**Hand-over note: visit to a builder of mobile manipulators**

The customer builds battery-driven carts that load machines and move boxes beside people, without a fence. They need a six-axis collaborative robot arm for the cart's deck: 1,500 a year.

**Work**
- Payload 10 kg. Reach 1350 mm, from the shoulder axis to the centre of the last wrist joint.
- Joint speed 180°/s; 150°/s is enough at the elbow. Every joint turns at least 150° each way.
- Returns to a taught point within 0.1 mm.
- Contact with people must stay within ISO/TS 15066.
- If power fails, every joint must stop and hold its load.

**Cart**
- Arm mass at most 45 kg.
- The deck has four M10 threads on a 185 mm circle. Two 8 mm dowels stand on the same circle, at 45° to the threads.
- The deck is closed, so the supply lead must leave sideways above it.
- Their control box gives 48 V: 500 W on average, 2 kW for a few seconds, plus a CAN pair.

**Tool**
- Tool face to ISO 9409-1-50-4-M6.
- An eight-pin M8 socket beside it, with up to 24 V and 0.8 A.

**Surroundings and service**
- 0 to 45 °C, IP54.
- No supply or signal cable may hang outside the arm; they snag on racks.
- A joint must be swapped at the user's site with hand tools, without opening a gear.

**Our means:** we machine, paint, assemble and test in house. Regular suppliers cover forgings, sheet metal, castings of every common kind, plastics, rubber, extrusions, springs, gears, bearings, motors, wiring and circuit boards.

---

**1. What the shoulder must hold**

At full reach the payload alone puts 10 × 9.81 × 1.35 = 132 N m on the shoulder. The arm's own weight brings this to an estimated 248 N m, and the elbow sees about 107 N m. Mass far out is therefore what I must save.

**2. Separate joints, with the forearm beside the upper arm**

Two long castings with the joints built in would need fewer couplings, but a joint swap would mean stripping gears on site. I choose six closed, T-shaped modules, joined by two tubes and an elbow.

With both tubes in one plane, the elbow could not fold to 150°. The tubes begin about 80 mm from its axis, where their centres would be 80 × sin 30° = 40 mm apart, and their radii need 58 + 40 = 98 mm. I set the forearm 123.5 mm back, which leaves 25.5 mm between the tubes. The elbow then turns 167° each way; past 170° the wrist would meet the shoulder.

**3. Four joint sizes**

One size throughout would be simpler. But large motors and reducers in the three wrist joints add 13.4 kg, or 13.4 × 9.81 × 1.25 = 164 N m at the shoulder. That makes 412 N m, against the reducer's 281 N m limit for lasting load. So the sizes step down: 32 at J1 and J2, 25 at J3, 17 at J4, 14 at J5 and J6.

Planetary gears lose on play: one arcminute is 0.39 mm at full reach. Strain wave reducers have almost none, and each comes with a crossed roller bearing for the tilting moment.

Motor torque needed is the held torque over the ratio, at 70% efficiency:

| Axis | Held, N m | Reducer rated / peak, N m | Motor needs / gives, N m |
|---|---|---|---|
| J2 | 248 | 178 / 433 | 3.5 / 8.2 |
| J3 | 107 | 87 / 217 | 1.3 / 2.4 |
| J4 | 30 | 31 / 70 | 0.42 / 0.5 |
| J5, J6 | 19 | 10 / 36 | 0.27 / 0.42 |

J1 holds no weight on a level deck, but it carries the same arm, so it shares J2's module. The 19 N m is J5's, for 10 kg centred 100 mm beyond the tool face. That is past the size 14's rating, so the controller lowers the load there until J5 gets a size 17.

The circular spline is the output, so the ratios are 101, and 121 at the elbow. The elbow's lower speed allows the higher ratio.

**4. A pin that stops the motor shaft**

A spring-applied friction brake needs a coil that pulls off its full spring force. I let a spring lift a small pin into a four-armed wheel on the motor shaft instead. The solenoid then works against only 0.4 N.

A rigid wheel would pass the whole stop into the reducer, so mine is clamped between two linings and slips. In J1 and J2 it slips at 2 × 0.35 × 430 N × 0.0159 m × 101 = 483 N m, about twice the held load. The others slip at about 238, 53 and 26 N m. The rotor takes its share, so the arm's reducers should see about 400 and 186 N m, against peaks of 433 and 217. The 8% left in J1 and J2 rests on an assumed friction of 0.35, so it isn't shown. The linings' scatter has to be measured, and a softer disc spring fitted if it is larger. This is still to be tested.

**5. Two encoders and a tube through the middle**

A 17-bit encoder on the output alone steps 0.065 mm at full reach. One on the motor shaft is at least 101 times finer, but cannot tell which motor turn it is on. I fit both, with one reader between their rings.

A stainless cable tube turns with the output and carries the second ring. It also keeps the wires off a shaft that runs at 3,000 rpm. Each bundle twists inside it, so travel-limited joints need no slip rings if the wires last; their twisting life is to be tested.

**6. Couplings tightened from outside**

Reducer and board block access from inside, and an outside bolt flange would widen the 152 mm neck. Instead, ten hexagon screws stand in one half of each coupling, and the mating flange has keyholes. Only the adapter on J5 is bolted on directly, through its open face. The keyholed flange passes over the heads, twists 11° and is tightened through a gap that a rubber band then closes.

Ten M6 screws at 9 kN hold 10 × 9,000 × 0.15 × 0.0655 = 884 N m by friction. In the base's softer alloy they get 8 kN and hold 786 N m. Both are above the brake's slip.

**7. Tubes, elbow and ends**

- The forearm is an 80 × 5 mm tube in 6063-T6. Taken as a 600 mm cantilever, it bends 0.12 mm under the payload; a 60 mm tube would bend 0.31 mm. The upper arm is 116 × 5 mm.
- Turned ends are bonded in, with three dowels each. Welding would distort their pilots. In a 186 N m stop the forearm's bond sees 186,000 / (π × 35.9² × 25) = 1.8 MPa.
- The elbow and base are A356 castings. Their screws go in 9 to 12 mm, because the cast alloy is soft.
- The tool end is split into flange and ring, so that its board can go in from behind.

**8. Heat, dirt and wires**

The modules are closed and have no fan. In J1 and J2 an aluminium bridge leads 9 W from the transistors into the bearing plate.

Foam gaskets seal the caps. Slit acetal rings and rubber bands cover the turning gaps. Two lip seals and an O-ring keep grease in each reducer.

Two supply wires and a CAN pair run from board to board through the cable tubes and arm tubes. Three straps on the arm tubes can hold a gripper's air hose. The supply socket sits on the base's side, 27 mm above the deck.

**9. How the pieces are made**

- Housings, 9,000 a year in four sizes: die cast A380, with draft and 0.6 mm of stock on machined faces. Reducer, seal and front bearing seats are bored in one chucking.
- Solenoid brackets: die cast, with their pegs.
- Base and elbow: gravity die cast; the elbow needs a sand core.
- Shafts, rotor sleeves and encoder hubs: turned C45. Shaft journals and hub seats are ground.
- Output flanges, bearing plates, collars, tube ends, adapter, tool flange and tool ring: turned 6061.
- Arm tubes: extruded, then bored at both ends. Cable tubes: drawn stainless tube with turned ends.
- Brake pins and their bushes: turned and hardened; the bushes are then ground. Brake springs: coiled. Heat bridges: sawn. Cover rings: turned acetal, slit.
- Circuit boards: four layers.
- Catch wheels, thrust washers and retainers: laser cut stainless steel.
- Caps: moulded PC-ABS. Gaskets: die cut. Bands: cut from rubber sleeve.
- Bought: reducers, motors, bearings, seals, solenoids, encoders, connectors and screws.

**10. Assembly and service**

1. Bond the stator into the housing and press in the seal.
2. Press the brake pin's bush into the bearing plate. Build shaft, rotor, bearings, bearing plate, catch wheel and encoder hub as one cartridge, and lower it in.
3. Fit reducer, cover ring, output flange and cable tube.
4. Fit pin, solenoid, reader, output encoder ring and board.
5. Bolt down the base and build outward: feed the wires, twist each coupling home, fit its locating screw and tighten it. The plugs in the base and on the tool board are joined before their couplings close.
6. Connect the drive boards, seat the bands and close the caps.

To swap a joint, open the caps, disconnect the wires and undo its two couplings. The plugs in the base and on the tool board come apart once their coupling is open. The reducers stay closed.

**11. Check against the brief**

- Payload 10 kg: missed. The arm holds it only with its centre at the tool face, where J5 carries 10 × 9.81 × 0.094 = 9.2 N m. The controller lowers it to 5 kg at 100 mm. A gripped box has its centre out there, so J5 needs the size 17 module, rated 31 N m against 19. The longer, heavier wrist loads J2 and J4 more, which has to be worked out.
- Reach: met, 647 + 600.5 + 102.5 = 1350 mm.
- Speed: to be tested under full load. The motors' 3,100 rpm gives 184°/s, and 154°/s at the elbow.
- Travel: met by the joints themselves, 167° at the elbow and 175° elsewhere. Where the deck lies under the elbow, it stops J2 at about 99°.
- Return within 0.1 mm: to be tested.
- ISO/TS 15066: missed at full speed; lower speeds are to be tested. Contact is sensed only from motor current. At full reach the wrist moves at 1.35 × 3.14 = 4.2 m/s. The specification allows a blow of 280 N on a chest, which it takes as 40 kg behind a spring of 25,000 N/m. Against 10 kg, 10 × 40 / 50 = 8 kg count, so even the payload alone may strike at only 280 / √(25,000 × 8) = 0.63 m/s. Half of the arm's moving 34 kg counts too, which makes 27 kg. A shin, taken as 75 kg behind 60,000 N/m, may get 260 N: 27 × 75 / 102 = 20 kg count, which leaves 260 / √(60,000 × 20) = 0.24 m/s. So the controller needs safety-rated limits on speed and force, which aren't in the model yet, and must hold the arm to 0.2 m/s beside people. The speed limit may lift only while a scanner finds nobody in reach, or near enough to get there before the arm has slowed; work beside people gets slower. The customer has still to be asked whether that pace will do and whether the cart can carry the scanner.
- Holding without power: to be tested in repeated stops. By calculation the slip torques of 483, 238, 53 and 26 N m exceed the held 248, 107, 30 and 19. The pin takes an estimated 2 kN blow in a full-speed stop, 1.8 mm above its guide. Bare aluminium would see up to 2,000 / (6 × 5) × (4 + 6 × 1.8 / 5) = 411 MPa there. A hole in this alloy yields at about 386 MPa, so the guide would be battered until the joint no longer holds. The pin therefore runs in a hardened steel bush, 8 mm across and 5.5 mm long. Behind it the bearing plate sees 2,000 / (8 × 5.5) × (4 + 6 × 1.8 / 5.5) = 271 MPa. The wheel's arms, 4 mm wide and 2 mm thick, take the same blow; their bending stress and the hardness they need have to be worked out. The wheel may turn 90° before it catches. J2 alone can then sink 0.9°, or 21 mm at full reach, plus the slip.
- Mass: met, 38.5 kg of the 45 allowed.
- Deck pattern and sideways lead: met. Four 11 mm holes and, at 45° to them, two 8 mm dowel holes lie on the 185 mm circle. The 34 mm plug clears the deck by 27 − 17 = 10 mm.
- Tool face: met. The recess and the dowel hole are finished to H7, as ISO 9409-1 asks. At H8 the recess could be 0.039 mm over size, where 0.025 mm is allowed.
- Tool supply, 24 V and 0.8 A: provided; to be tested.
- Supply: a full-speed lift at full reach takes 248 × 3.14 = 779 W before losses, or 1.1 kW at 70% efficiency. For J2 alone that fits the 2 kW peak, not the average. The peak with all joints accelerating together has to be worked out. The average over a working cycle is to be tested.
- IP54 and 0 to 45 °C: to be tested.
- No supply or signal cable outside: met, from the base's socket to the tool's.
- Joint swap: met. The forearm's M3 screws have only 4 mm above their washers, so they take a plain spanner or a thin torque head.

Also open before release:
- At full reach and load J2 and J3 exceed their reducers' rated torque, though not the lasting limits of 281 and 140 N m. Constant work there shortens gear life; by how much must be calculated from the customer's working cycle, which I have yet to ask for.
- Travel is limited in software, without hard stops. A fault could overtwist the wires or drive the wrist into the shoulder, so the joints need hard stops or safety-rated travel limits.

The model that follows doesn't have the larger J5 yet. It must be made before the arm's release.

design.py (build123d, millimetres) builds the pieces and their assembly, and ends with product, the parts list, where each made piece names the folder of its shop programs. Part 1 of 3:

FILE: design.py
"""Six-axis collaborative robot arm: 10 kg payload, 1350 mm reach.

Six T-shaped joint modules in four sizes, named after their strain wave gears, and two arm tubes.
A module's frame: origin where its two barrels cross, +z toward the cap, +x out of the side port.
A port's frame: origin in the middle of its rim, +z out of the port, +x toward the locating screw's side.
"""
import functools
import math
from collections import defaultdict
from dataclasses import dataclass
from types import SimpleNamespace as Sizes

from build123d import *


# ---------------------------------------------------------------- axes
SHOULDER_HEIGHT = 163.2
SHOULDER_OFFSET = 197
UPPER_ARM = 647
ELBOW_OFFSET = 123.5
FOREARM = 600.5
WRIST_OFFSET = 127.8
WRIST_LENGTH = 102.5
TOOL_LENGTH = 94
BASE_HEADING = 38  # the shoulder's direction at J1 = 0; the connector points the other way
POSE = dict(J1=0, J2=42.5, J3=120, J4=-174, J5=-94, J6=-15)
TRAVEL = dict(J1=175, J2=175, J3=167, J4=175, J5=175, J6=175)  # each way, set in software; past 170 at J3 the wrist would meet the shoulder
BUNDLE = dict(J1=4.7, J2=4.7, J3=2.6, J4=2.6, J5=2.6, J6=2.1)  # the wires through each axis, across
SPEED = dict(J1=180, J2=180, J3=150, J4=180, J5=180, J6=180)  # degrees a second

# ---------------------------------------------------------------- fits and threads
PILOT_PLAY = 0.1  # off the diameter of a spigot
REGISTER_PLAY = 0.02  # off the diameter of the spigots that centre reducer and input shaft on each other
BOND_PLAY = 0.05  # off the diameter of a bonded seat
STATOR_BOND = Sizes(play=0.3, land=3)  # flexible epoxy, thick enough to follow the housing's growth of 0.07 at 80 C; a short land centres the stack
FLAT_PLAY = 0.1  # off the width over two flats
JOURNAL_FIT = 0.005  # the middle of k5
HUB_FIT = 0.015  # the encoder hub is pressed on its shaft and round its bearing, so that it runs true
BUSH_FIT = 0.028  # the brake pin's bush is pressed into the bearing plate; the middle of s6
TUBE_PLAY = 0.02  # off the diameter of the cable tube's seats, for retaining compound
DRAFT = math.tan(math.radians(1))
STOCK = 0.6  # on the machined faces of die castings
EDGE_BREAK = 0.5  # on cut edges that a hand meets
THREAD = {  # pitch, clearance hole, socket head and its key, hexagon head across flats and high
    2: Sizes(pitch=0.4, clear=2.4, head=3.8, key=1.5),
    2.5: Sizes(pitch=0.45, clear=2.9, head=4.5, key=2),
    3: Sizes(pitch=0.5, clear=3.4, head=5.5, key=2.5, flats=5.5, high=2),
    4: Sizes(pitch=0.7, clear=4.5, head=7, key=3, flats=7, high=2.8),
    5: Sizes(pitch=0.8, clear=5.5, head=8.5, key=4),
    6: Sizes(pitch=1, clear=6.6, head=10, key=5, flats=10, high=4),
    10: Sizes(pitch=1.5, clear=11, head=16, key=8),
}

# ---------------------------------------------------------------- the same on every module
RIM_SLANT = 15
COUPLING_SCREWS = 10
COUPLING_TWIST = 11  # degrees from a keyhole's eye to its seat
LOCATING_ANGLE = -7
RING_SPIGOT = 2
RING_LAP = Sizes(long=1.2, wall=1.1)  # the band grips this lip of the cover ring
RING_SLIT = 0.4  # the band draws it shut
BAND_STRETCH = 0.022  # of its seat's diameter
BAND_LAND = 0.5  # of a tube end, behind the spanner's groove
ARC_RAMP = 1.6  # width of the blend from neck to barrel
GASKET = Sizes(thick=3, squeezed=2.05, wide=3.2)  # closed-cell foam, squeezed 25 to 38% as the stack of posts scatters
SEALING_WASHER = (3, 6, 0.5)  # under the caps' screws
POST_ANGLES = (60, 180, 300)
POST = Sizes(m=3, flats=5.5, stud=6, thread=7, lower=25)
PLATE_SCREWS = 4
MOTOR_LEAD_ANGLE, BRAKE_ANGLE, SIGNAL_ANGLE, READER_ANGLE = 112, 225, 240, 272
COLLAR = Sizes(thick=2, sunk=0.2, boss=4.5, lip=1, screw=(2, 5), head=4.48)  # holds the cable tube, on four countersunk screws
NOSE_SEALED = 2.2  # the input shaft's nose reaches so far into its seal
DECK_SCREW = (2, 5)  # of bearing retainer, solenoid bracket and encoder reader
RETAINER = Sizes(thick=1.2, rim=1.5, inset=3.5, corner=5, proud=0.1)  # proud: of the rear bearing, so that it is clamped
# Heights over the bearing plate
WHEEL = Sizes(at=0.8, thick=2, arms=4, arm=4, play=0.3, short=1.6)  # short: from its tips to the pin's axis
BUSH_PROUD = 3  # the motor leads' bush keeps them off the catch wheel
CLUTCH = Sizes(lining=0.8, friction=0.35, shim=0.5)
WAVE_WASHER = Sizes(thick=0.25, wave=0.5, travel=0.5, newtons=40)  # wave: what is left of it after the travel
DISC_BITE = 0.15  # a disc spring is drawn pressed, but for so much in each neighbour
PIN = Sizes(d=6, play=0.06, sunk=8, foot=-7.5, top=0.3, bore=4, spring=7, stroke=2.5, bush=(8, 5.5))  # bush: outside and length; it guides the raised pin
SOLENOID = Sizes(long=20, wide=12, high=11, wall=1, axis=6.3, coil=8.6, core=6, plunger=4, rod=1.5, head=(2.2, 0.5), holes=(5, 15), screw=(2, 3))
SOLENOID_AT = PIN.top + SOLENOID.head[1] + PIN.stroke
BRACKET = Sizes(thick=1.8, high=21.5, foot=2, reach=16.5, inner=-1, outer=8, overhang=(-3, 5), ledge=2.3, corner=1, hole=2.5,  # from the pin's axis
                holes=((1.8, -13.7), (5.2, -11)), pegs=((4.5, -6), (6.2, -14.8)))
PEG = Sizes(d=2.5, play=0.06, long=2)
HUB = Sizes(at=8.5, screw=(3, 4), screw_at=10.8, shaft_end=12.5, neck=1, ring_at=13.5, ring=2, top=18.5)
OUTPUT_RING = Sizes(at=19, thick=1.5, top=23.5, boss=3, screw=(2, 3), screw_at=22)
READER = Sizes(reach=10, front=0.5, back=4, wide=11, foot=1.5, span=17, gap=0.4)  # from the brake pin's radius; gap: to each ring
BRIDGE = Sizes(long=40, wide=8, high=22.8, pad=1.5, behind=24.5, span=28, screw=(3, 12), grip=6)  # behind: the motor leads' notch in the board


def bearing(name, bore, outside, wide, kilonewtons, grams):
    return Sizes(name=name, bore=bore, outside=outside, wide=wide, land=round(bore + 0.32 * (outside - bore), 1),
                 spec=dict(bought=f"thin section bearing {bore} x {outside} x {wide}, radial, sealed both sides, C3, {kilonewtons} kN", grams=grams / 2))


# Two sets of shaft parts, for the wrist and for the arm. snap: the rear bearing's ring, its groove and thickness;
# nose: the journal of the seal in the output flange; washer: the brake's thrust washers, which take the heat of a stop;
# wheel_root: the radius at the foot of the catch wheel's arms, which take the pin's blow
SMALL = Sizes(name="small", bore=11, tip=15, flats=13.6, groove=14.3, clip=1, lug=3.6, shoulder=20,
              bearing=bearing("6803", 17, 26, 5, 2.1, 8), lip=23.5, snap=(16.3, 1.2), seal=(28, 3), nose=13, nose_seal=(22, 3),
              tube=10, tube_stock=10.5, tube_bearing=bearing("6800", 10, 19, 5, 1.7, 5), collar=24, collar_circle=18,
              washer=22, washer_thick=0.8, wheel_root=1.5, shim=22, board=1.6,
              pin_radius=21, hub=21, hub_neck=14, ring=29, plate=9, plate_rim=6, lead_hole=6)
LARGE = Sizes(name="large", bore=17, tip=25, flats=23, groove=23.9, clip=1.2, lug=4.4, shoulder=33,
              bearing=bearing("6806", 30, 42, 7, 4.5, 25), lip=39.5, snap=(29, 1.5), seal=(45, 4), nose=22, nose_seal=(32, 4),
              tube=15, tube_stock=16, tube_bearing=bearing("6802", 15, 24, 5, 2, 7), collar=36, collar_circle=27,
              washer=38, washer_thick=2, wheel_root=5, shim=35, board=2,
              pin_radius=27, hub=30, hub_neck=20, ring=41, plate=12, plate_rim=8, lead_hole=10)


def module(size, barrel, neck, end, mate, port, rim, arc, blend, wall, cap, coupling, gear, motor, shaft, plate, washers=0, disc=None, hollow=None, bridge=False):
    """One size of joint module, with the heights that follow from its sizes."""
    j = Sizes(**locals())
    j.face = -mate - coupling.recess  # output flange's face
    j.seat = gear.at + gear.long  # reducer on the web
    j.bearing_at = j.seat + shaft.seal[1] + 1
    j.hub = j.bearing_at + shaft.bearing.wide
    j.deck = plate.at + shaft.plate_rim  # top of the bearing plate
    j.under = j.deck - shaft.plate
    j.rear = j.under - RETAINER.proud  # rear bearing
    j.board = j.deck + POST.lower
    j.post_top = j.board + shaft.board + cap.post
    j.clutch_at = WHEEL.at - CLUTCH.lining - shaft.washer_thick
    j.clutch_top = WHEEL.at + WHEEL.thick + CLUTCH.lining + shaft.washer_thick
    j.shim_at = j.clutch_top + (disc.fitted if disc else washers * WAVE_WASHER.thick + WAVE_WASHER.wave)
    j.relief = gear.at - 0.8 * gear.o_ring[1]  # floor of the output flange, under the O-ring
    j.nose = j.relief - NOSE_SEALED
    j.tip_at = gear.at + 0.2  # the shoulder behind the input shaft's nose
    j.wave_at = gear.at + 3.2
    j.wave_end = j.wave_at + gear.teeth + 2
    j.room = barrel - 2 * wall  # at the rim's highest point
    j.room_top = rim + cap.lap + barrel / 2 * math.tan(math.radians(RIM_SLANT))
    j.room_low = j.room - 2 * DRAFT * (j.room_top - plate.at)
    j.stator_bore = motor.d + STATOR_BOND.play
    j.sleeve = 36 if shaft is LARGE else None  # bore of the rotor sleeve
    return j


# barrel, neck: diameters; end, mate, port, rim: to the housing's output end, the next piece's rim, the port's rim, the cap's edge;
# arc: ends and crown of the step on the flanks; hollow: diameter and depth of the pocket that lightens the rotor sleeve.
# disc, washers: the brake's disc spring or nested wave washers. It slips at 485, 238, 53 and 26 N m at the joint, against worst held loads
# of 248, 107, 30 and 19. The disc springs work past the crest of their curves, and keep their force through 0.4 of wear.
# In a stop the rotor takes its share of the slip torque, so that the arm's reducers see 400 and 186 N m, under their peaks.
# gap: the band's width at a tube end; sunk: the screws' heads lie so much deeper there, to leave the spanner its room.
# Gear, motor, brake and plate
SIZE_32 = module(
    32, barrel=152.6, neck=152, end=84, mate=101.2, port=95.8, rim=60.5, arc=(82.5, 64), blend=5, wall=3.2, shaft=LARGE, bridge=True,
    disc=Sizes(thick=0.6, free=1.9, fitted=0.9, newtons=430), hollow=(62, 28),
    cap=Sizes(d=149, top=100, edge=6, wall=2.5, skirt=2, lap=5, post=30, post_radius=63, grooves=13, pitch=10, panel=(34, 84)),
    coupling=Sizes(pilot=146, recess=9, proud=2.4, circle=131, screw=(6, 22), washer=(11, 1.6), eye=12.2,
                   locating=(3, 8), ring=8, slack=0.3, gap=10, sunk=0, rib=3, boss=8.6, pockets=60, window=(17, 47)),
    gear=Sizes(at=-95, d=142, long=42, spline=110, proud=15, pitch=81, teeth=14, roller=6, web=8, boss=10, ratio=100, rated=178, peak=433,
               circle=132, count=12, screw=(5, 35), out_circle=100, out_count=16, out_screw=(5, 20), grip=9.5, o_ring=(87, 2), grams=(1370, 1150, 420)),
    motor=Sizes(at=-36.5, d=115, stack=50, winding=6.5, gap=87, bore=72, rim=2.8, slots=24, poles=28, torque=8.2, grams=(1097, 370, 683)),
    plate=Sizes(at=27, d=142, circle=131, screw=(4, 16), board=136, notch=(58, 28)))
SIZE_25 = module(
    25, barrel=117.5, neck=116, end=62, mate=73, port=69, rim=44.5, arc=(61, 26), blend=2, wall=2.8, shaft=LARGE,
    disc=Sizes(thick=0.5, free=1.5, fitted=0.7, newtons=177),
    cap=Sizes(d=116, top=82, edge=7, wall=2.5, skirt=1.8, lap=4, post=25, post_radius=46, grooves=11, pitch=9, panel=(30, 64)),
    coupling=Sizes(pilot=112, recess=6, proud=1.5, circle=101, screw=(4, 14), washer=(8, 0.8), eye=8.8,
                   locating=(3, 8), ring=4.5, slack=0.3, gap=8, sunk=0, rib=2.5, boss=7.6, pockets=38, window=(13, 36)),
    gear=Sizes(at=-67, d=110, long=34, spline=85, proud=11, pitch=63, teeth=10, roller=4.5, web=7, boss=8, ratio=120, rated=87, peak=217,
               circle=102, count=12, screw=(4, 30), out_circle=77, out_count=16, out_screw=(4, 16), grip=7.5, o_ring=(67, 1.5), grams=(600, 520, 190)),
    motor=Sizes(at=-19, d=85, stack=23, winding=5.5, gap=63, bore=51, rim=2.2, slots=18, poles=20, torque=2.4, grams=(291, 170, 191)),
    plate=Sizes(at=16, d=108, circle=98, screw=(4, 16), board=104, notch=(43, 24)))
SIZE_17 = module(
    17, barrel=88.5, neck=87, end=54, mate=65, port=54, rim=34, arc=(48.5, 25), blend=3, wall=2.5, shaft=SMALL, washers=2,
    cap=Sizes(d=86, top=64, edge=5, wall=2, skirt=1.5, lap=3, post=25, post_radius=35, grooves=0),
    coupling=Sizes(pilot=84, recess=6, proud=1.5, circle=75, screw=(3, 12), washer=(6, 0.5), eye=7,
                   locating=(3, 6), ring=5, slack=0, gap=5.5, sunk=1, rib=2, boss=6.6, pockets=28, window=(11, 26)),
    gear=Sizes(at=-60, d=80, long=26.5, spline=60, proud=7.5, pitch=43, teeth=6.5, roller=3.5, web=6, boss=6.6, ratio=100, rated=31, peak=70,
               circle=74, count=12, screw=(3, 25), out_circle=54, out_count=12, out_screw=(3, 12), grip=7, o_ring=(46, 1), grams=(290, 220, 60)),
    motor=Sizes(at=-19, d=60, stack=10, winding=4.5, gap=43, bore=33, rim=1.8, slots=18, poles=20, torque=0.5, grams=(68, 70, 54)),
    plate=Sizes(at=1, d=80, circle=71, screw=(3, 12), board=78, notch=(31, 20)))
SIZE_14 = module(
    14, barrel=76.5, neck=75, end=45, mate=54.3, port=48.2, rim=29, arc=(41.5, 24.5), blend=2.5, wall=2.5, shaft=SMALL, washers=1,
    cap=Sizes(d=75, top=60.5, edge=3.5, wall=2, skirt=1.5, lap=2.5, post=14, post_radius=30, grooves=0),
    coupling=Sizes(pilot=72, recess=6, proud=1.5, circle=63, screw=(3, 12), washer=(6, 0.5), eye=7,
                   locating=(3, 6), ring=3.6, slack=0, sunk=0, rib=2, boss=6.6, pockets=24, window=(9, 21)),
    gear=Sizes(at=-50, d=70, long=23.5, spline=50, proud=7, pitch=35, teeth=6, roller=3.5, web=6, boss=6, ratio=100, rated=10, peak=36,
               circle=64, count=8, screw=(3, 22), out_circle=44, out_count=8, out_screw=(3, 12), grip=7, o_ring=(37, 1), grams=(220, 150, 40)),
    motor=Sizes(at=-15, d=50, stack=14, winding=4, gap=35, bore=26, rim=1.6, slots=18, poles=20, torque=0.42, grams=(69, 43, 49)),
    plate=Sizes(at=8, d=68, circle=60, screw=(3, 12), board=68, notch=(26, 18)))
MODULES = (SIZE_32, SIZE_25, SIZE_17, SIZE_14)

# ---------------------------------------------------------------- links
BASE = Sizes(d=220, foot=20, high=62, circle=185, bolt=(10, 40), washer=(10.5, 20, 2), dowel=8, root=4, blend=2.5, room=134, floor=10,
             boss_wide=37, boss_high=46, boss_corner=3, boss_face=107, socket_at=27, socket=(20, 1.5, 9),
             longer=3)  # its coupling screws go two diameters into the soft cast alloy
TUBE_WALL, TUBE_SEAT_WALL = 5, 4  # as extruded, and where it is bored for an end
TUBE_BOND = 0.2  # off the diameter of a tube end's spigot; both faces are blasted and primed for the epoxy
TUBE_PIN = Sizes(d=5, long=10, at=12, angles=(0, 125, 235))  # they clock each end and back up its bond; filled flush and touched in
UPPER_TUBE, FOREARM_TUBE = 116, 80
# collar: end of the full diameter; foot: where the flare meets the tube's diameter; lap: spigot inside the tube
SHOULDER_END = Sizes(j=SIZE_32, tube=UPPER_TUBE, collar=16, foot=24, flare=20, long=38, lap=35, bore=98)
ELBOW_END = Sizes(j=SIZE_25, tube=UPPER_TUBE, collar=None, long=11, lap=30, bore=82)
FOREARM_END = Sizes(j=SIZE_17, tube=FOREARM_TUBE, collar=9, foot=11.5, flare=1.5, long=13, lap=25, bore=58)
ELBOW = Sizes(top=ELBOW_OFFSET - SIZE_25.mate, mouth=68, bend_x=62, bend_z=44.6, wall=5, sections=7, floors=(22.5, 18.5), bores=(88, 64), root=3,
              longer=(6, 4))  # its coupling screws go three diameters into the soft cast alloy
ADAPTER = Sizes(long=WRIST_OFFSET - SIZE_17.mate - SIZE_14.port, edge=5.5, bore=50)
# Tool face to ISO 9409-1-50-4-M6; the socket is an 8-pin M8 to IEC 61076-2-104
TOOL = Sizes(face=SIZE_14.mate - TOOL_LENGTH, spigot=(63, 7), recess=(31.5, 6), circle=50, m=6, thread=6, dowel=6,
             seam=9, ring=12, ring_spigot=70, ring_bore=50, ring_screw=(2.5, 8), room=56, ledge=(42, 25.7), floor=28,
             board=55, board_thick=1.6, board_circle=48, board_screw=(2, 6), board_angles=(90, 270, 0), socket_back=22, socket=(8, 1, 5), socket_seat=36.5, socket_top=50)
STRAP_THICK = 2.5
STRAP_TAIL = Sizes(long=55, angle=300)  # the loose end of the upper arm's strap, and where it leaves the loop
CLIP = Sizes(at=60, high=7, foot=(16, 16, 2), band=(1.2, 8), bore={"Upper arm": 5, "Forearm": 3})  # holds the bus in an arm tube

SIDEWAYS = Rot(0, 90, 0) * Rot(0, 0, 180)  # swaps x and z: from a module's axis to its port's
FLIP = Rot(180, 0, 0)
UP = (Align.CENTER, Align.CENTER, Align.MIN)


# ---------------------------------------------------------------- sections and holes
class R(float):
    """Marks a corner's size as a radius; a plain number is a chamfer."""


def contour(points):
    """Corners (diameter, z[, chamfer or R]) of a closed section as (radius, z, centre); centre is that of the arc which ends there."""
    spots, out = [Vector(p[0] / 2, p[1]) for p in points], []
    for k, (point, here) in enumerate(zip(points, spots)):
        if len(point) < 3:
            out.append((here.X, here.Y, None))
            continue
        back, on = (spots[k - 1] - here).normalized(), (spots[(k + 1) % len(spots)] - here).normalized()
        size, centre = point[2], None
        if isinstance(size, R):
            half = math.acos(back.dot(on)) / 2
            middle = here + (back + on).normalized() * (size / math.sin(half))
            size, centre = size / math.tan(half), (middle.X, middle.Y)
        start, end = here + back * size, here + on * size
        out += [(start.X, start.Y, None), (end.X, end.Y, centre)]
    return out


def section(points):
    """The sketch of a round piece's half section."""
    corners = contour(points)
    with BuildSketch(Plane.XZ, mode=Mode.PRIVATE) as sketch:
        with BuildLine():
            for a, b in zip(corners, corners[1:] + corners[:1]):
                start, end = Vector(a[:2]), Vector(b[:2])
                if b[2]:
                    centre = Vector(b[2])
                    ThreePointArc(start, centre + (start + end - centre * 2).normalized() * (start - centre).length, end)
                else:
                    Line(start, end)
        make_face()
    return sketch.sketch


def turned(points):
    with BuildPart() as piece:
        revolve(section(points), Axis.Z)
    return piece.part


def sleeve(bore, outside, low, high):
    return [(bore, low), (outside, low), (outside, high), (bore, high)]


def polar(radius, angle):
    return radius * math.cos(math.radians(angle)), radius * math.sin(math.radians(angle))


def circle_of(diameter, count, start=None):
    """Evenly spaced places; without a start angle they straddle the x axis."""
    return [polar(diameter / 2, (180 / count if start is None else start) + k * 360 / count) for k in range(count)]


@dataclass
class Holes:
    """Like holes in the face z = at of a frame, drilled from above, or from below if side is -1."""
    name: str
    places: list
    at: float
    d: float
    deep: float
    side: int = 1
    frame: Location = None
    thread: tuple = None  # size, pitch, depth
    counterbore: tuple = None  # diameter, depth
    countersink: float = None  # diameter, at 90 degrees
    reamed: bool = False
    flat: bool = False

    def mouths(self):
        return [(self.frame or Pos()) * Pos(x, y, self.at) * (Pos() if self.side > 0 else FLIP) for x, y in self.places]


def tapped(name, places, at, m, engaged, pitch=None, **more):
    """Tapped holes for screws that go in so far: the tap and the drill each go 1.5 pitches further, or more."""
    pitch = pitch or THREAD[m].pitch
    run_out = math.ceil(16 * pitch) / 10
    return Holes(name, places, at, round(m - pitch, 2), more.pop("deep", engaged + 2 * run_out), thread=(m, pitch, engaged + run_out), **more)


def drill(*sets):
    """Cuts sets of holes from the piece that is being built."""
    tools = []
    for holes in sets:
        wide, down = holes.counterbore or (holes.thread[::2] if holes.thread else (holes.d, None))
        point = 0 if holes.flat else holes.d / 2 * math.tan(math.radians(20))
        step = [(wide, -down), (holes.d, -down)] if down else []
        if holes.countersink:
            wide, step = holes.countersink, [(wide, (wide - holes.countersink) / 2), *step]
        tool = turned([(0, 0), (wide, 0), *step, (holes.d, -holes.deep), (0, -holes.deep - point)])
        tools += [mouth * tool for mouth in holes.mouths()]
    add(tools, mode=Mode.SUBTRACT)


def cored(outline, deep, place, turns=(0,)):
    """A drafted core from place along its z, at each of the turns. outline gives its sketch for an inset."""
    with BuildPart() as core:
        loft([outline(0), Pos(0, 0, deep) * outline(0.7 * DRAFT * deep)], ruled=True)
    return [place * Rot(0, 0, turn) * core.solid() for turn in turns]


# ---------------------------------------------------------------- keyhole coupling
def recess_corners(c):
    """A port's pilot recess, from its floor to its rim."""
    return [(c.pilot, -c.recess), (c.pilot, 0, 0.3)]


def waist(c):
    """The diameter behind the screws' heads, clear of a spanner's jaws."""
    return round(c.circle - c.eye - 3)


def locating_frame(c):
    return Pos(0, 0, -c.recess / 2) * Rot(0, 0, LOCATING_ANGLE) * SIDEWAYS


def port_holes(j, port=Pos(), longer=0):
    c = j.coupling
    m = c.screw[0]
    return [tapped("coupling threads", circle_of(c.circle, COUPLING_SCREWS), -c.recess, m, 1.5 * m + longer, frame=port),
            Holes("locating hole", [(0, 0)], j.neck / 2, 3.1, (j.neck - c.pilot) / 2 + 0.5, frame=port * locating_frame(c))]


def locating_thread(j, port=Pos()):
    c = j.coupling
    m, long = c.locating
    return tapped("locating thread", [(0, 0)], c.pilot / 2, m, long - (j.neck - c.pilot) / 2, frame=port * locating_frame(c))


def keyholes(c, at):
    """The eyes pass the screws' heads; a twist brings the slots under them."""
    with BuildSketch(mode=Mode.PRIVATE) as keyhole:
        with BuildLine(mode=Mode.PRIVATE):
            way = CenterArc((0, 0), c.circle / 2, -COUPLING_TWIST, COUPLING_TWIST)
        SlotArc(way, THREAD[c.screw[0]].clear)
        with Locations(way @ 0):
            Circle(c.eye / 2)
    with BuildSketch(Plane.XY.offset(at), mode=Mode.PRIVATE) as pattern:
        with PolarLocations(0, COUPLING_SCREWS, 180 / COUPLING_SCREWS):
            add(keyhole.sketch)
    return pattern.sketch


# ---------------------------------------------------------------- housing
def port_of(j):
    return SIDEWAYS * Pos(0, 0, j.port)


def slant(height):
    """A plane parallel to the rear rim, highest at the port."""
    return Plane(Pos(0, 0, height) * Rot(0, -RIM_SLANT, 0))


def arc_ramp(j):
    """The surface of the blend from neck to barrel, drawn on past both. It runs in an arc on each flank."""
    (ends, crown), rims = j.arc, []
    for side in (-1, 1):
        radius = (j.neck + j.barrel) / 4 + side * (j.barrel - j.neck) / 2
        rims.append(Edge.make_spline([(*polar(radius, a), side * ARC_RAMP - crown - (ends - crown) * polar(1, a)[0] ** 2) for a in range(-180, 180, 5)],
                                     periodic=True, parameters=list(range(-180, 181, 5))))
    return Face.make_surface_from_curves(*rims)


def housing_skin(j, stock=0):
    front = -j.end - RING_SPIGOT - stock
    with BuildPart() as relief:  # the neck is slimmer than the barrel
        add(Rot(0, 0, 180) * turned(sleeve(j.neck, j.barrel + 0.1, front - 1, 0)))
        split(bisect_by=arc_ramp(j), keep=Keep.TOP)
    with BuildPart() as skin:
        with Locations((0, 0, front)):
            Cylinder(j.barrel / 2, j.cap.top - front, rotation=(0, 0, 180), align=UP)
        with Locations(SIDEWAYS):
            Cylinder(j.neck / 2, j.port + stock, align=UP)
        split(bisect_by=slant(j.rim + j.cap.lap), keep=Keep.BOTTOM)
        add(relief.part, mode=Mode.SUBTRACT)
    return skin.part


def crotch(j, shape):
    """The edges where the port's barrel meets the joint's."""
    on_both = lambda p: p.X > 0 and abs(math.hypot(p.X, p.Y) - j.barrel / 2) + abs(math.hypot(p.Y, p.Z) - j.neck / 2) < 0.01
    return shape.edges().filter_by(lambda edge: on_both(edge @ 0.3) and on_both(edge @ 0.6))


def motor_room(j):
    """The cast hollow behind the web: the stator's sleeve stands on four ribs, and the gap beside the port is the wire way"""
    s, ledge = j.shaft, j.plate.at + STOCK
    bore, hub = j.motor.d - 2 * STOCK, s.bearing.outside + 6
    rib, floor = j.plate.screw[0] + 2.4, j.seat + 1.6 * j.wall
    with BuildPart() as gap:
        with BuildSketch(Plane(Pos(0, 0, ledge) * FLIP)) as quarter:
            Circle(j.room_low / 2 - 0.3)
            Circle(j.motor.d / 2 + j.wall - 0.4, mode=Mode.SUBTRACT)
            with Locations((rib / 2, rib / 2)):
                Rectangle(j.barrel, j.barrel, align=Align.MIN, mode=Mode.INTERSECT)
            fillet(quarter.vertices(), 2)
        extrude(amount=ledge - floor, taper=0.6)
    with BuildPart() as room:
        revolve(section([(0, j.seat - STOCK), (s.bearing.outside - 2 * STOCK - 0.6, j.seat - STOCK), (s.bearing.outside - 2 * STOCK, j.hub), (hub, j.hub),
                         (hub + 0.5, floor, R(1)), (bore - 2 * DRAFT * (ledge - floor), floor, R(1)), (bore, ledge), (j.room_low, ledge),
                         (j.room + 2 * DRAFT * 5, j.room_top + 5), (0, j.room_top + 5)]), Axis.Z)
        with PolarLocations(0, PLATE_SCREWS, 180 / PLATE_SCREWS):
            add(gap.part)
        with BuildSketch(Plane.XY.offset(j.seat)):  # bosses for the reducer's screws
            with PolarLocations(j.gear.circle / 2, j.gear.count, 180 / PLATE_SCREWS + 180 / j.gear.count):
                SlotCenterPoint((4, 0), (0, 0), j.gear.boss)
        extrude(amount=j.gear.web, taper=2, mode=Mode.SUBTRACT)
    return room.part


def port_pockets(j):
    """Two rings of pockets between the port's ribs, down to the barrel, and the wire window through it."""
    c, pitch = j.coupling, 360 / COUPLING_SCREWS
    eye, middle = c.window
    floor = port_of(j) * Pos(0, 0, STOCK - c.recess) * FLIP

    def sector(inner, outer, half, inset, centre=False):
        with BuildSketch() as pocket:
            apex = (c.rib / 2 + inset) / math.sin(math.radians(half))
            x, y = polar(2 * outer, half)
            Polygon((apex, 0), (apex + x, -y), (apex + x, y), align=None)
            with Locations(Rot(0, 0, 180)):
                Circle(outer - inset, mode=Mode.INTERSECT)
            if centre:
                Circle(inner - inset)
            else:
                with Locations(Rot(0, 0, 180)):
                    Circle(inner + inset, mode=Mode.SUBTRACT)
                with Locations(*[Rot(0, 0, a) * Pos(c.circle / 2, 0) for a in (-half, half)]):  # the screws' bosses
                    SlotCenterPoint((10, 0), (0, 0), c.boss + 2 * inset, mode=Mode.SUBTRACT)
            fillet(pocket.vertices(), 0.5 * c.rib)
        return pocket.sketch

    turns, deep = [k * pitch for k in range(COUPLING_SCREWS)], c.pockets
    with BuildPart() as pockets:
        add([*cored(functools.partial(sector, middle + c.rib, c.pilot / 2 - 1.3, pitch / 2), deep, floor, turns),
             *cored(functools.partial(sector, eye + c.rib, middle, pitch / 2), deep, floor, turns[2:-1])])
        Cone(j.barrel / 2 - 0.3 - 0.8 * DRAFT * j.barrel, j.barrel / 2 - 0.3, j.barrel, rotation=(0, 0, 180), mode=Mode.SUBTRACT)
    with BuildPart() as window:
        add(cored(functools.partial(sector, eye, middle, 1.5 * pitch, centre=True), deep, floor))
        Cylinder(j.plate.circle / 2, 2 * j.barrel, rotation=(0, 0, 180), mode=Mode.SUBTRACT)
    return [*pockets.solids(), *window.solids()]


def housing_front(j):
    """Bored from the output end in one chucking: the seats of reducer, shaft seal and front bearing."""
    front, (seal, wide) = -j.end - RING_SPIGOT, j.shaft.seal
    return [(j.gear.d + 0.6, front), (j.gear.d, front + 0.3), (j.gear.d, j.seat), (seal, j.seat, 0.4), (seal, j.seat + wide), (j.shaft.bearing.outside, j.seat + wide)]


def housing_rear(j):
    """Bored from the cap's end: the front bearing's lead-in, and the seats of stator and bearing plate."""
    seat, land, step = j.shaft.bearing.outside, j.motor.d + BOND_PLAY, j.motor.at + STATOR_BOND.land
    return [(seat, j.hub - 0.4), (seat + 1, j.hub + 0.1), (seat + 1, j.motor.at), (land, j.motor.at), (land, step), (j.stator_bore, step + 0.5),
            (j.stator_bore, j.plate.at, 0.5), (j.plate.d + 1, j.plate.at), (j.plate.d + 1, j.plate.at + 1)]


def housing_holes(j):
    g, p = j.gear, j.plate
    return [tapped("reducer threads", reducer_places(g), j.seat, g.screw[0], g.web + 0.4, side=-1),
            tapped("plate threads", circle_of(p.circle, PLATE_SCREWS), p.at, p.screw[0], p.screw[1] - j.shaft.plate_rim),
            *port_holes(j, port_of(j), j.coupling.sunk)]


def reducer_places(g):
    """The reducer's screws straddle the housing's ribs."""
    return circle_of(g.circle, g.count, 180 / PLATE_SCREWS + 180 / g.count)


def make_housing(j):
    c, front = j.coupling, -j.end - RING_SPIGOT
    with BuildPart() as housing:
        add(housing_skin(j))
        add(motor_room(j), mode=Mode.SUBTRACT)
        revolve(section([(0, front), *housing_front(j), *housing_rear(j), (0, j.plate.at + 1)]), Axis.Z, mode=Mode.SUBTRACT)
        revolve(section(sleeve(c.pilot, j.barrel + 2, front, -j.end)), Axis.Z, mode=Mode.SUBTRACT)  # spigot for the cover ring
        with Locations(port_of(j)):
            add(port_recess(c), mode=Mode.SUBTRACT)
        drill(*housing_holes(j))
        add(port_pockets(j), mode=Mode.SUBTRACT)
        fillet(crotch(j, housing), j.blend)
    return housing.part


def port_recess(c):
    return turned([(0, -c.recess), (c.pilot, -c.recess), (c.pilot, -0.3), (c.pilot + 0.6, 0), (0, 0)])


# ---------------------------------------------------------------- cap, gasket, ring and bands
def cap_wells(j, grow=0):
    """The screws' wells: round on the ribbed caps, open to the side on the wrist's."""
    k = j.cap
    with BuildPart() as wells:
        with BuildSketch(Plane.XY.offset(j.post_top + k.wall - grow)):
            with Locations(*[Rot(0, 0, a) * Pos(k.post_radius, 0) for a in POST_ANGLES]):
                if k.grooves:
                    Circle(3.4 + 0.8 * grow)
                else:
                    SlotCenterPoint((6, 0), (0, 0), 6.8 + 1.6 * grow)
        extrude(amount=12, taper=-2)
    return wells.part


def cap_cone(d, low, top, edge):
    return section([(0, low), (d, low), (d - 2 * DRAFT * (top - low), top, R(edge)), (0, top)])


def cap_outside(j):
    k, low = j.cap, j.rim - j.barrel / 6
    with BuildPart() as bead:
        with BuildSketch(slant(j.rim)):
            add(rim_ellipse(j.barrel / 2 + 0.3 + k.skirt))
        with BuildSketch(slant(j.rim + k.lap + GASKET.squeezed + k.wall - 0.2)):
            add(rim_ellipse(j.barrel / 2 + 0.1 + k.skirt))
        loft()
        fillet(bead.faces().filter_by(GeomType.PLANE).sort_by(Axis.Z)[-1].edges(), k.skirt + 0.3)
    with BuildPart() as outside:
        revolve(cap_cone(k.d, low, k.top, k.edge), Axis.Z)
        split(bisect_by=slant(j.rim + 1), keep=Keep.TOP)
        add(bead.part)
        add(cap_wells(j), mode=Mode.SUBTRACT)
        if k.grooves:
            extrude(cap_grooves(k), amount=1, taper=5, mode=Mode.SUBTRACT)
    return outside.part


def cap_grooves(k):
    """Grooves between the ribs, square to the port; they run out over the rounded edge, but stop at the plain middle panel and at the screws."""
    wide = 0.45 * k.pitch
    with BuildSketch(Plane(Pos(0, 0, k.top) * FLIP), mode=Mode.PRIVATE) as grooves:
        for n in range(k.grooves):
            x = (n - (k.grooves - 1) / 2) * k.pitch
            start, end = k.panel[1] / 2 if abs(x) < k.panel[0] / 2 else None, k.d / 2 + wide
            for px, py in (polar(k.post_radius, a) for a in POST_ANGLES[:2]):
                if abs(x - px) < 7:
                    start, end = (start, py - 5.5) if py > 1 else (5.5, end)
            for a, b in [(-end, end)] if start is None else [(start, end), (-end, -start)]:
                with Locations((x, (a + b) / 2)):
                    SlotOverall(b - a, wide, rotation=90)
    return grooves.sketch


def rim_ellipse(radius):
    with BuildSketch(mode=Mode.PRIVATE) as ellipse:
        Ellipse(radius / math.cos(math.radians(RIM_SLANT)), radius)
    return ellipse.sketch


def cap_inside(j):
    k = j.cap
    with BuildPart() as inside:
        revolve(cap_cone(k.d - 2 * k.wall, j.rim - j.barrel / 6, k.top - k.wall - (0.5 if k.grooves else 0), k.edge - k.wall), Axis.Z)
        split(bisect_by=slant(j.rim + 1), keep=Keep.TOP)
        with BuildSketch(slant(j.rim)):  # the skirt laps over the housing
            add(rim_ellipse(j.barrel / 2 + 0.35))
        with BuildSketch(slant(j.rim + k.lap + GASKET.squeezed)):
            add(rim_ellipse(j.barrel / 2 + 0.25))
        loft()
        add(cap_wells(j, k.wall), mode=Mode.SUBTRACT)
        with Locations(*[(*polar(k.post_radius, a), j.post_top) for a in POST_ANGLES]):
            Cone(1.85, 1.75, k.wall, align=UP)
    return inside.part


def make_cap(j):
    with BuildPart() as cap:
        add(cap_outside(j))
        add(cap_inside(j), mode=Mode.SUBTRACT)
    return cap.part


def make_cap_gasket(j):
    with BuildPart() as gasket:
        with BuildSketch():
            add(rim_ellipse(j.barrel / 2))
            add(rim_ellipse(j.barrel / 2 - GASKET.wide), mode=Mode.SUBTRACT)
        extrude(amount=GASKET.thick)
    return gasket.part


def cover_ring_section(j):
    c = j.coupling
    lip, bore, end, seat, floor = c.pilot - PILOT_PLAY, c.pilot - 2 * RING_LAP.wall, -c.ring - c.slack - RING_LAP.long, c.pilot + 0.2, -RING_SPIGOT - 0.2
    return [(bore, end), (lip, end), (lip, -c.ring), (j.neck, -c.ring), (j.neck, 0), (seat, 0, 0.3), (seat, floor), (bore, floor)]


def make_cover_ring(j):
    """A sliding ring: it turns with the band, in grease on the housing's spigot. Being slit, it springs back over the neck to let a torque wrench in."""
    with BuildPart() as ring:
        revolve(section(cover_ring_section(j)), Axis.Z)
        with Locations((j.neck / 2, 0)):
            Box(j.neck / 2, RING_SLIT, j.neck, mode=Mode.SUBTRACT)
    return ring.part


def joint_band_wide(j):
    return round(j.mate - j.end - j.coupling.ring - j.coupling.slack, 1)


def band_bore(j):
    return round((1 - BAND_STRETCH) * j.coupling.pilot, 1)


def make_band(j, wide):
    """Stretched over the spanner gap; it is rolled aside to reach the coupling screws."""
    with BuildPart() as band:
        revolve(section(sleeve(band_bore(j), j.neck, 0, wide)), Axis.Z)
    return band.part


# ---------------------------------------------------------------- output side
def collar_seat(j):
    return j.face + COLLAR.sunk + COLLAR.thick


def output_flange_section(j):
    c, g, s = j.coupling, j.gear, j.shaft
    back, hub, (ring, cord), (seal, wide) = c.proud - j.mate, waist(c), g.o_ring, s.nose_seal
    return [(s.collar, j.face, 0.3), (c.pilot - PILOT_PLAY, j.face, 0.5), (c.pilot - PILOT_PLAY, back, 0.2), (hub, back), (hub, g.at + 2, 0.3),
            (g.spline + REGISTER_PLAY, g.at + 2, 0.3), (g.spline + REGISTER_PLAY, g.at), (ring + 2 * cord, g.at), (ring + 2 * cord, j.relief),
            (seal, j.relief, 0.4), (seal, j.relief - wide), (s.tube + 4.5, j.relief - wide, 0.3), (s.tube + 4.5, collar_seat(j), 0.3), (s.collar, collar_seat(j))]


def output_flange_holes(j):
    g, s = j.gear, j.shaft
    screw, thick = THREAD[g.out_screw[0]], g.at - j.face
    return [Holes("spline screw holes", circle_of(g.out_circle, g.out_count), j.face, screw.clear, thick + 0.3, side=-1, counterbore=(screw.head + 0.5, thick - g.grip)),
            tapped("collar threads", circle_of(s.collar_circle, 4), collar_seat(j), COLLAR.screw[0], j.relief - s.nose_seal[1] - collar_seat(j) + 0.3, side=-1),
            locating_thread(j, Pos(0, 0, -j.mate))]


def make_output_flange(j):
    c = j.coupling
    with BuildPart() as flange:
        revolve(section(output_flange_section(j)), Axis.Z)
        extrude(keyholes(c, j.face), amount=c.recess + c.proud, mode=Mode.SUBTRACT)
        drill(*output_flange_holes(j))
    return flange.part


def tube_collar_section(s):
    c, d, floor = COLLAR, s.collar - PILOT_PLAY, COLLAR.lip - COLLAR.thick
    return [(s.tube - 2, -c.thick, R(0.8)), (d, -c.thick, 0.3), (d, 0, 0.4), (s.tube + 4, 0), (s.tube + 4, c.boss, 0.3),
            (s.tube, c.boss, 0.3), (s.tube, floor), (s.tube - 2, floor)]


def tube_collar_holes(s):
    c = COLLAR
    return [Holes("screw holes", circle_of(s.collar_circle, 4), -c.thick, THREAD[c.screw[0]].clear, c.thick + 0.3, side=-1, countersink=c.head)]


def make_tube_collar(s):
    with BuildPart() as collar:
        revolve(section(tube_collar_section(s)), Axis.Z)
        drill(*tube_collar_holes(s))
    return collar.part


def cable_tube_section(j):
    """Drawn tube, with a turned seat for the collar and one for its bearing and the output encoder's ring."""
    s, low, high = j.shaft, collar_seat(j) - COLLAR.thick + COLLAR.lip, j.deck + OUTPUT_RING.top
    seat, shoulder = s.tube - TUBE_PLAY, j.deck + HUB.shaft_end + HUB.neck - 0.5
    return [(s.tube - 2, low), (seat, low, 0.3), (seat, low + 6), (s.tube_stock, low + 6), (s.tube_stock, shoulder), (seat, shoulder), (seat, high, 0.3), (s.tube - 2, high)]


def make_cable_tube(j):
    """Turns with the output: it keeps the wires off the input shaft and carries the output encoder's ring.

    It is bonded at both ends, and of stainless steel, which grows as much as housing and reducer together."""
    with BuildPart() as tube:
        revolve(section(cable_tube_section(j)), Axis.Z)
    return tube.part


# ---------------------------------------------------------------- motor side
def rotor_ends(j):
    return j.motor.at - 1, j.motor.at + j.motor.stack + 1


def circlip_grooves(j):
    """Diameter, from and to: ahead of the wave generator, behind the rear bearing, and behind the brake's shim."""
    s = j.shaft
    snap, rear = j.rear + s.bearing.wide, j.deck + j.shim_at + CLUTCH.shim
    return (s.groove, j.wave_at - s.clip - 0.1, j.wave_at), (s.snap[0], snap - 0.1, snap + s.snap[1]), (s.groove, rear - 0.1, rear + s.clip)


def input_shaft_section(j):
    s, (low, high) = j.shaft, rotor_ends(j)
    end, journal, seat = j.deck + HUB.shaft_end, s.bearing.bore + JOURNAL_FIT, (j.sleeve or j.motor.bore) - BOND_PLAY
    collar, wave = round(seat) + 2, s.tip - REGISTER_PLAY
    return [(s.bore, j.nose), (s.nose, j.nose, 0.4), (s.nose, j.tip_at), (wave, j.tip_at, 0.3), (wave, j.wave_end),
            (journal, j.wave_end, 0.4), (journal, j.hub), (s.shoulder, j.hub),
            (s.shoulder, j.hub + 0.5), (collar, j.hub + 0.5), (collar, low), (seat, low), (seat, high, 0.5), (s.shoulder, high), (s.shoulder, j.rear),
            (journal, j.rear), (journal, j.deck + j.clutch_at, 0.2), (s.tip + HUB_FIT, j.deck + j.clutch_at), (s.tip + HUB_FIT, end, 0.4), (s.bore, end)]


def shaft_journals(j):
    """Diameter, from and to of what is ground in one set-up: for the nose seal, the wave generator, the two bearings and the encoder hub."""
    s, journal, clutch = j.shaft, j.shaft.bearing.bore + JOURNAL_FIT, j.deck + j.clutch_at
    return [(s.nose, j.nose, j.tip_at), (s.tip - REGISTER_PLAY, j.tip_at, j.wave_end), (journal, j.wave_end, j.hub),
            (journal, j.rear, clutch), (s.tip + HUB_FIT, clutch, j.deck + HUB.shaft_end)]


def shaft_flats(j):
    """From and to of the pairs of flats that drive the wave generator, and the brake's thrust washers and the encoder hub."""
    return (j.nose, j.wave_end - 0.5), (j.deck + HUB.shaft_end, j.deck + j.clutch_at)


def make_input_shaft(j):
    s = j.shaft
    with BuildPart() as shaft:
        revolve(section(input_shaft_section(j)), Axis.Z)
        for d, *ends in circlip_grooves(j):
            revolve(section(sleeve(d, s.shoulder, *ends)), Axis.Z, mode=Mode.SUBTRACT)
        for end, root in shaft_flats(j):
            with BuildSketch(Plane.XY.offset(end)):
                Rectangle(s.tip + 2, s.tip + 2)
                Rectangle(s.flats - FLAT_PLAY, s.tip + 2, mode=Mode.SUBTRACT)
            extrude(amount=root - end, mode=Mode.SUBTRACT)
    return shaft.part


def rotor_sleeve_section(j):
    (low, high), seat = rotor_ends(j), j.motor.bore - BOND_PLAY
    top, (pocket, deep) = high + 2, j.hollow or (None, 0)
    hollow = [(pocket, top, 0.4), (pocket, top - deep, R(1))] if deep else []
    return [(j.sleeve, low, 0.4), (seat, low, 0.5), (seat, high), (j.motor.bore + 3, high), (j.motor.bore + 3, top, 0.3), *hollow, (j.sleeve, top - deep, 0.4)]


def make_rotor_sleeve(j):
    with BuildPart() as carrier:
        revolve(section(rotor_sleeve_section(j)), Axis.Z)
    return carrier.part


def bearing_plate_section(j):
    s, p = j.shaft, j.plate
    lip, spigot = j.rear + s.bearing.wide, j.stator_bore - REGISTER_PLAY
    return [(s.bearing.outside, j.under, 0.4), (spigot, j.under, 0.5), (spigot, p.at), (p.d, p.at, 0.4), (p.d, j.deck, 0.4),
            (s.lip, j.deck, 0.3), (s.lip, lip), (s.bearing.outside, lip)]


def station(s, angle):
    """The frame of the brake pin or the encoder reader on the bearing plate, +x outward."""
    return Rot(0, 0, angle) * Pos(s.pin_radius, 0)


def station_places(s, angle, spots):
    return [tuple((station(s, angle) * Pos(x, y)).position)[:2] for x, y in spots]


READER_HOLES = [((READER.back - READER.front) / 2, side * READER.span / 2) for side in (-1, 1)]


def retainer_places(s):
    return circle_of((s.bearing.outside + 2 * (RETAINER.rim - RETAINER.inset)) * math.sqrt(2), 4, 0)


def bridge_middle(j):
    """Under the drive board's row of transistors."""
    x, y = board_notches(j)[1][0]
    return x, y - BRIDGE.behind


def bridge_places(x=0, y=0):
    return [(x + side * BRIDGE.span / 2, y) for side in (-1, 1)]


def lead_radius(j):
    """Over the windings, and outside the catch wheel."""
    return max((j.motor.d + j.motor.gap) / 4 - 0.5, j.shaft.pin_radius + 2)


def bearing_plate_holes(j):
    s, p, (m, long) = j.shaft, j.plate, DECK_SCREW
    screw = THREAD[BRIDGE.screw[0]]
    bridge = Holes("heat bridge holes", bridge_places(*bridge_middle(j)), j.under, screw.clear, s.plate + 0.3, side=-1, counterbore=(screw.head + 0.5, s.plate - BRIDGE.grip))
    return [Holes("screw holes", circle_of(p.circle, PLATE_SCREWS), j.deck, THREAD[p.screw[0]].clear, s.plate_rim + 0.3),
            tapped("post threads", [polar(j.cap.post_radius, a) for a in POST_ANGLES], j.deck, POST.m, s.plate_rim + 0.3),
            tapped("bracket and reader threads", station_places(s, BRAKE_ANGLE, BRACKET.holes) + station_places(s, READER_ANGLE, READER_HOLES), j.deck, m, long - READER.foot),
            Holes("peg holes", station_places(s, BRAKE_ANGLE, BRACKET.pegs), j.deck, PEG.d, PEG.long + 1.2, reamed=True),
            Holes("motor lead hole", [polar(lead_radius(j), MOTOR_LEAD_ANGLE)], j.deck, s.lead_hole, s.plate + 0.3),
            Holes("brake bush seat", [polar(s.pin_radius, BRAKE_ANGLE)], j.deck, PIN.d + 0.4, PIN.sunk, flat=True, counterbore=PIN.bush),
            tapped("retainer threads", retainer_places(s), j.under, m, long - RETAINER.thick, side=-1), *[bridge] * j.bridge]


def wire_notch(j, at):
    """The bus wires pass plate and board here, on the port's side."""
    radius, wide = j.plate.notch
    with BuildSketch(Plane.XY.offset(at), mode=Mode.PRIVATE) as notch:
        with Locations((radius, 0)):
            RectangleRounded(j.plate.d / 2, wide, 4, align=(Align.MIN, Align.CENTER))
    return notch.sketch


def make_bearing_plate(j):
    with BuildPart() as plate:
        revolve(section(bearing_plate_section(j)), Axis.Z)
        extrude(wire_notch(j, j.under), amount=j.shaft.plate, mode=Mode.SUBTRACT)
        drill(*bearing_plate_holes(j))
    return plate.part


def make_bearing_retainer(s):
    """Clamps the rear bearing in its plate, so that it takes the wave generator's thrust both ways; the front bearing floats."""
    side = s.bearing.outside + 2 * RETAINER.rim
    with BuildPart() as retainer:
        with BuildSketch():
            RectangleRounded(side, side, RETAINER.corner, rotation=45)
            Circle(s.lip / 2, mode=Mode.SUBTRACT)
            with Locations(*retainer_places(s)):
                Circle(THREAD[DECK_SCREW[0]].clear / 2, mode=Mode.SUBTRACT)
        extrude(amount=RETAINER.thick)
    return retainer.part


def heat_bridge_holes():
    m, long = BRIDGE.screw
    return tapped("threads", bridge_places(), 0, m, long - BRIDGE.grip, side=-1)


def make_heat_bridge():
    """Leads the transistors' 9 W at full load into the bearing plate and the housing."""
    with BuildPart() as bridge:
        Box(BRIDGE.long, BRIDGE.wide, BRIDGE.high, align=UP)
        drill(heat_bridge_holes())
    return bridge.part


def make_thrust_washer(s):
    """Driven by the shaft's flats; the catch wheel's linings slip on two of these."""
    with BuildPart() as washer:
        with BuildSketch():
            Circle(s.washer / 2)
        extrude(amount=s.washer_thick)
        with BuildSketch():
            Circle((s.tip + 0.2) / 2)
            Rectangle(s.flats + 0.1, s.washer, mode=Mode.INTERSECT)
        extrude(amount=s.washer_thick, mode=Mode.SUBTRACT)
    return washer.part


def make_catch_wheel(s):
    tip = s.pin_radius - WHEEL.short
    with BuildPart() as wheel:
        with BuildSketch() as star:
            Circle(s.washer / 2 + 1)
            with PolarLocations(tip / 2, WHEEL.arms):
                Rectangle(tip + 2, WHEEL.arm)
            fillet([v for v in star.vertices() if math.hypot(v.X, v.Y) < tip], s.wheel_root)
            with Locations(Rot(0, 0, 45)):
                Circle(tip, mode=Mode.INTERSECT)
            Circle((s.tip + WHEEL.play) / 2, mode=Mode.SUBTRACT)
        extrude(amount=WHEEL.thick)
    return wheel.part


def brake_pin_section():
    d, roof = PIN.d - PIN.play, PIN.spring - PIN.sunk
    return [(PIN.bore, PIN.foot), (d, PIN.foot, 0.4), (d, PIN.top, 0.2), (0, PIN.top), (0, roof), (PIN.bore, roof)]


def make_brake_pin():
    """Drawn held down: the catch wheel passes over it. Without power the spring lifts it between the wheel's arms."""
    with BuildPart() as pin:
        revolve(section(brake_pin_section()), Axis.Z)
    return pin.part


def bracket_body():
    """Round the brake pin's axis. The solenoid is set on the ledge and against the cheek; the upright overhangs the catch wheel's arms."""
    b, seat, cheek, (edge, under) = BRACKET, Plane.XZ.offset(SOLENOID.axis), SOLENOID.wide / 2, BRACKET.overhang
    long = b.reach - SOLENOID.axis
    with BuildPart() as body:
        with BuildSketch(seat) as upright:
            Polygon((b.inner, 0), (b.outer, 0), (b.outer, b.high), (edge, b.high), (edge, under), (b.inner, under), align=None)
            fillet(upright.vertices().group_by(Axis.X)[0], b.corner)
        extrude(amount=b.thick)
        with BuildSketch(seat):
            Polygon((b.inner, 0), (b.outer, 0), (b.outer, b.high), (cheek, b.high), (cheek, SOLENOID_AT), (b.inner, SOLENOID_AT), align=None)
        extrude(amount=-b.ledge)
        for along in (0, long):  # the foot, with its draft
            with BuildSketch(seat.offset(along)):
                with Locations(((b.inner + b.outer) / 2, 0)):
                    Rectangle(b.outer - b.inner - 2 * DRAFT * along, b.foot - 0.6 * DRAFT * (along - long / 2), align=(Align.CENTER, Align.MIN))
        loft()
        with Locations(*b.pegs):
            add(turned([*shank(PEG.d - PEG.play, PEG.long), (0, 0)]))
    return body.part


def bracket_holes():
    b = BRACKET
    return [Holes("solenoid holes", SOLENOID_PLACES, b.thick, b.hole, b.thick, frame=Pos(0, 0, SOLENOID_AT) * SOLENOID_BASE, flat=True),
            Holes("foot holes", b.holes, 0, b.hole, b.foot + 0.5, side=-1, flat=True)]


def make_solenoid_bracket():
    """Its two pegs keep the plunger within 0.3 of the pin's axis."""
    with BuildPart() as bracket:
        add(bracket_body())
        drill(*bracket_holes())
    return bracket.part

BRAKE_SPRING = Sizes(wire=0.25, outer=3.6, coils=12, free=11.5)  # 0.18 N with the pin up, seven times the weight of pin and plunger; 0.4 with it down


def make_brake_spring():
    with BuildPart() as spring:
        revolve(section(sleeve(BRAKE_SPRING.outer - 2 * BRAKE_SPRING.wire, BRAKE_SPRING.outer, 0, PIN.spring)), Axis.Z)
    return spring.part


def encoder_hub_section(s):
    seat, bore = HUB.shaft_end + HUB.neck, s.tube_bearing.outside - HUB_FIT
    return [(s.tip, HUB.at, 0.3), (s.hub + 2, HUB.at, 0.3), (s.hub + 2, HUB.ring_at), (s.hub - BOND_PLAY, HUB.ring_at), (s.hub - BOND_PLAY, HUB.top, 0.3),
            (bore, HUB.top, 0.3), (bore, seat), (s.hub_neck, seat), (s.hub_neck, HUB.shaft_end), (s.tip, HUB.shaft_end)]


def set_screw_frame(z):
    """Out over the low side of the housing's rim."""
    return Pos(0, 0, z) * Rot(0, 0, 180) * SIDEWAYS


def encoder_hub_thread(s):
    return tapped("set screw thread", [(0, 0)], s.hub / 2 + 1, HUB.screw[0], (s.hub + 2 - s.tip) / 2 + 0.5, frame=set_screw_frame(HUB.screw_at))


def make_encoder_hub(s):
    with BuildPart() as hub:
        revolve(section(encoder_hub_section(s)), Axis.Z)
        drill(encoder_hub_thread(s))
    return hub.part


def board_notches(j):
    """Middle of the inner edge, direction and width of the notches for bus, motor leads, and brake and encoder leads."""
    radius, wide = j.plate.notch
    return [(tuple(round(v) for v in polar(radius + 1, angle)), 90 * round(angle / 90), width)
            for angle, width in ((0, wide), (MOTOR_LEAD_ANGLE, 0.75 * wide), (SIGNAL_ANGLE, 14))]


def make_drive_board(j):
    with BuildPart() as board:
        with BuildSketch():
            Circle(j.plate.board / 2)
            Circle(j.shaft.tube / 2 - 0.5, mode=Mode.SUBTRACT)
            for spot, angle, wide in board_notches(j):
                with Locations(Pos(*spot) * Rot(0, 0, angle)):
                    RectangleRounded(30, wide, 2, align=(Align.MIN, Align.CENTER), mode=Mode.SUBTRACT)
            with Locations(*[polar(j.cap.post_radius, a) for a in POST_ANGLES]):
                Circle(1.6, mode=Mode.SUBTRACT)
            with Locations(polar(j.shaft.pin_radius, BRAKE_ANGLE)):  # the plunger rises into this hole
                Circle(SOLENOID.plunger / 2 + 0.75, mode=Mode.SUBTRACT)
        extrude(amount=j.shaft.board)
    return board.part


# ---------------------------------------------------------------- base
BASE_PORT = Pos(0, 0, BASE.high)
BASE_SOCKET = Pos(0, 0, BASE.socket_at) * Rot(0, 0, 180) * SIDEWAYS * Pos(0, 0, BASE.boss_face)
BASE_FLAT = Plane(BASE_SOCKET.position, x_dir=(0, -1, 0), z_dir=(-1, 0, 0))  # the socket's seat, +y up


def base_room(inset):
    """The room for the wires, with a boss for each coupling screw"""
    with BuildSketch() as room:
        with Locations(Rot(0, 0, 180 / COUPLING_SCREWS)):
            Circle(BASE.room / 2 - 2 * inset)
        with PolarLocations(SIZE_32.coupling.circle / 2, COUPLING_SCREWS, 180 / COUPLING_SCREWS):
            Circle(8 + 2 * inset, mode=Mode.SUBTRACT)
        fillet(room.vertices(), 7 - 2 * inset)
    return room.sketch


def base_casting(stock=0):
    b, neck = BASE, SIZE_32.neck
    with BuildPart() as boss:
        with BuildSketch(Plane.YZ.offset(-b.d / 2)) as face:
            with Locations((0, b.foot - 2)):
                Trapezoid(b.boss_wide + 1, b.boss_high - b.foot + 2, 88.5, align=(Align.CENTER, Align.MIN))
            fillet(face.vertices().group_by(Axis.Y)[-1], b.boss_corner)
        extrude(amount=(b.d - b.room) / 2 - 2)
        Cone(b.d / 2 - 0.3, b.d / 2 - 0.3 - 1.5 * DRAFT * b.high, b.high, align=UP, mode=Mode.INTERSECT)
    with BuildPart() as base:
        revolve(section([(0, -stock), (b.d + 3 * DRAFT * stock, -stock), (b.d - 3 * DRAFT * b.foot, b.foot, R(1)), (neck + 3 * DRAFT * (b.high - b.foot), b.foot, R(b.root)),
                         (neck - 3 * DRAFT * stock, b.high + stock), (0, b.high + stock)]), Axis.Z)
        add(boss.part)
        fillet(base.edges(Select.NEW).filter_by(lambda edge: math.hypot(*tuple(edge @ 0.5)[:2]) < b.d / 2 - 3), b.blend)
        split(bisect_by=Plane(BASE_SOCKET * Pos(0, 0, 1.6) * Rot(0, 1.5, 0)), keep=Keep.BOTTOM)
        add(cored(base_room, b.high + 2 - b.floor, Pos(0, 0, b.high + 2) * FLIP), mode=Mode.SUBTRACT)
        fillet(base.edges().filter_by_position(Axis.Z, b.floor - 0.01, b.floor + 0.01).filter_by(GeomType.LINE, reverse=True), 3)
    return base.part


def base_holes():
    b, (m, pitch, long) = BASE, BASE.socket
    threads, locating = port_holes(SIZE_32, BASE_PORT, b.longer)
    locating.at, locating.deep = locating.at + 0.5, locating.deep + 0.5
    return [Holes("bolt holes", circle_of(b.circle, 4), b.foot, THREAD[b.bolt[0]].clear, b.foot + 0.5),
            Holes("dowel holes", circle_of(b.circle, 2), b.foot, b.dowel, b.foot + 1.5, countersink=b.dowel + 2 * EDGE_BREAK, reamed=True), threads, locating,
            tapped("socket thread", [(0, 0)], 0, m, long, pitch, frame=BASE_SOCKET, deep=b.boss_face - b.room / 2 + 3)]


def sole_chamfer():
    """Round the foot's lower edge, drawn on past the cast rim."""
    return [(BASE.d - 2 * EDGE_BREAK, 0), (BASE.d + 2, EDGE_BREAK + 1)]
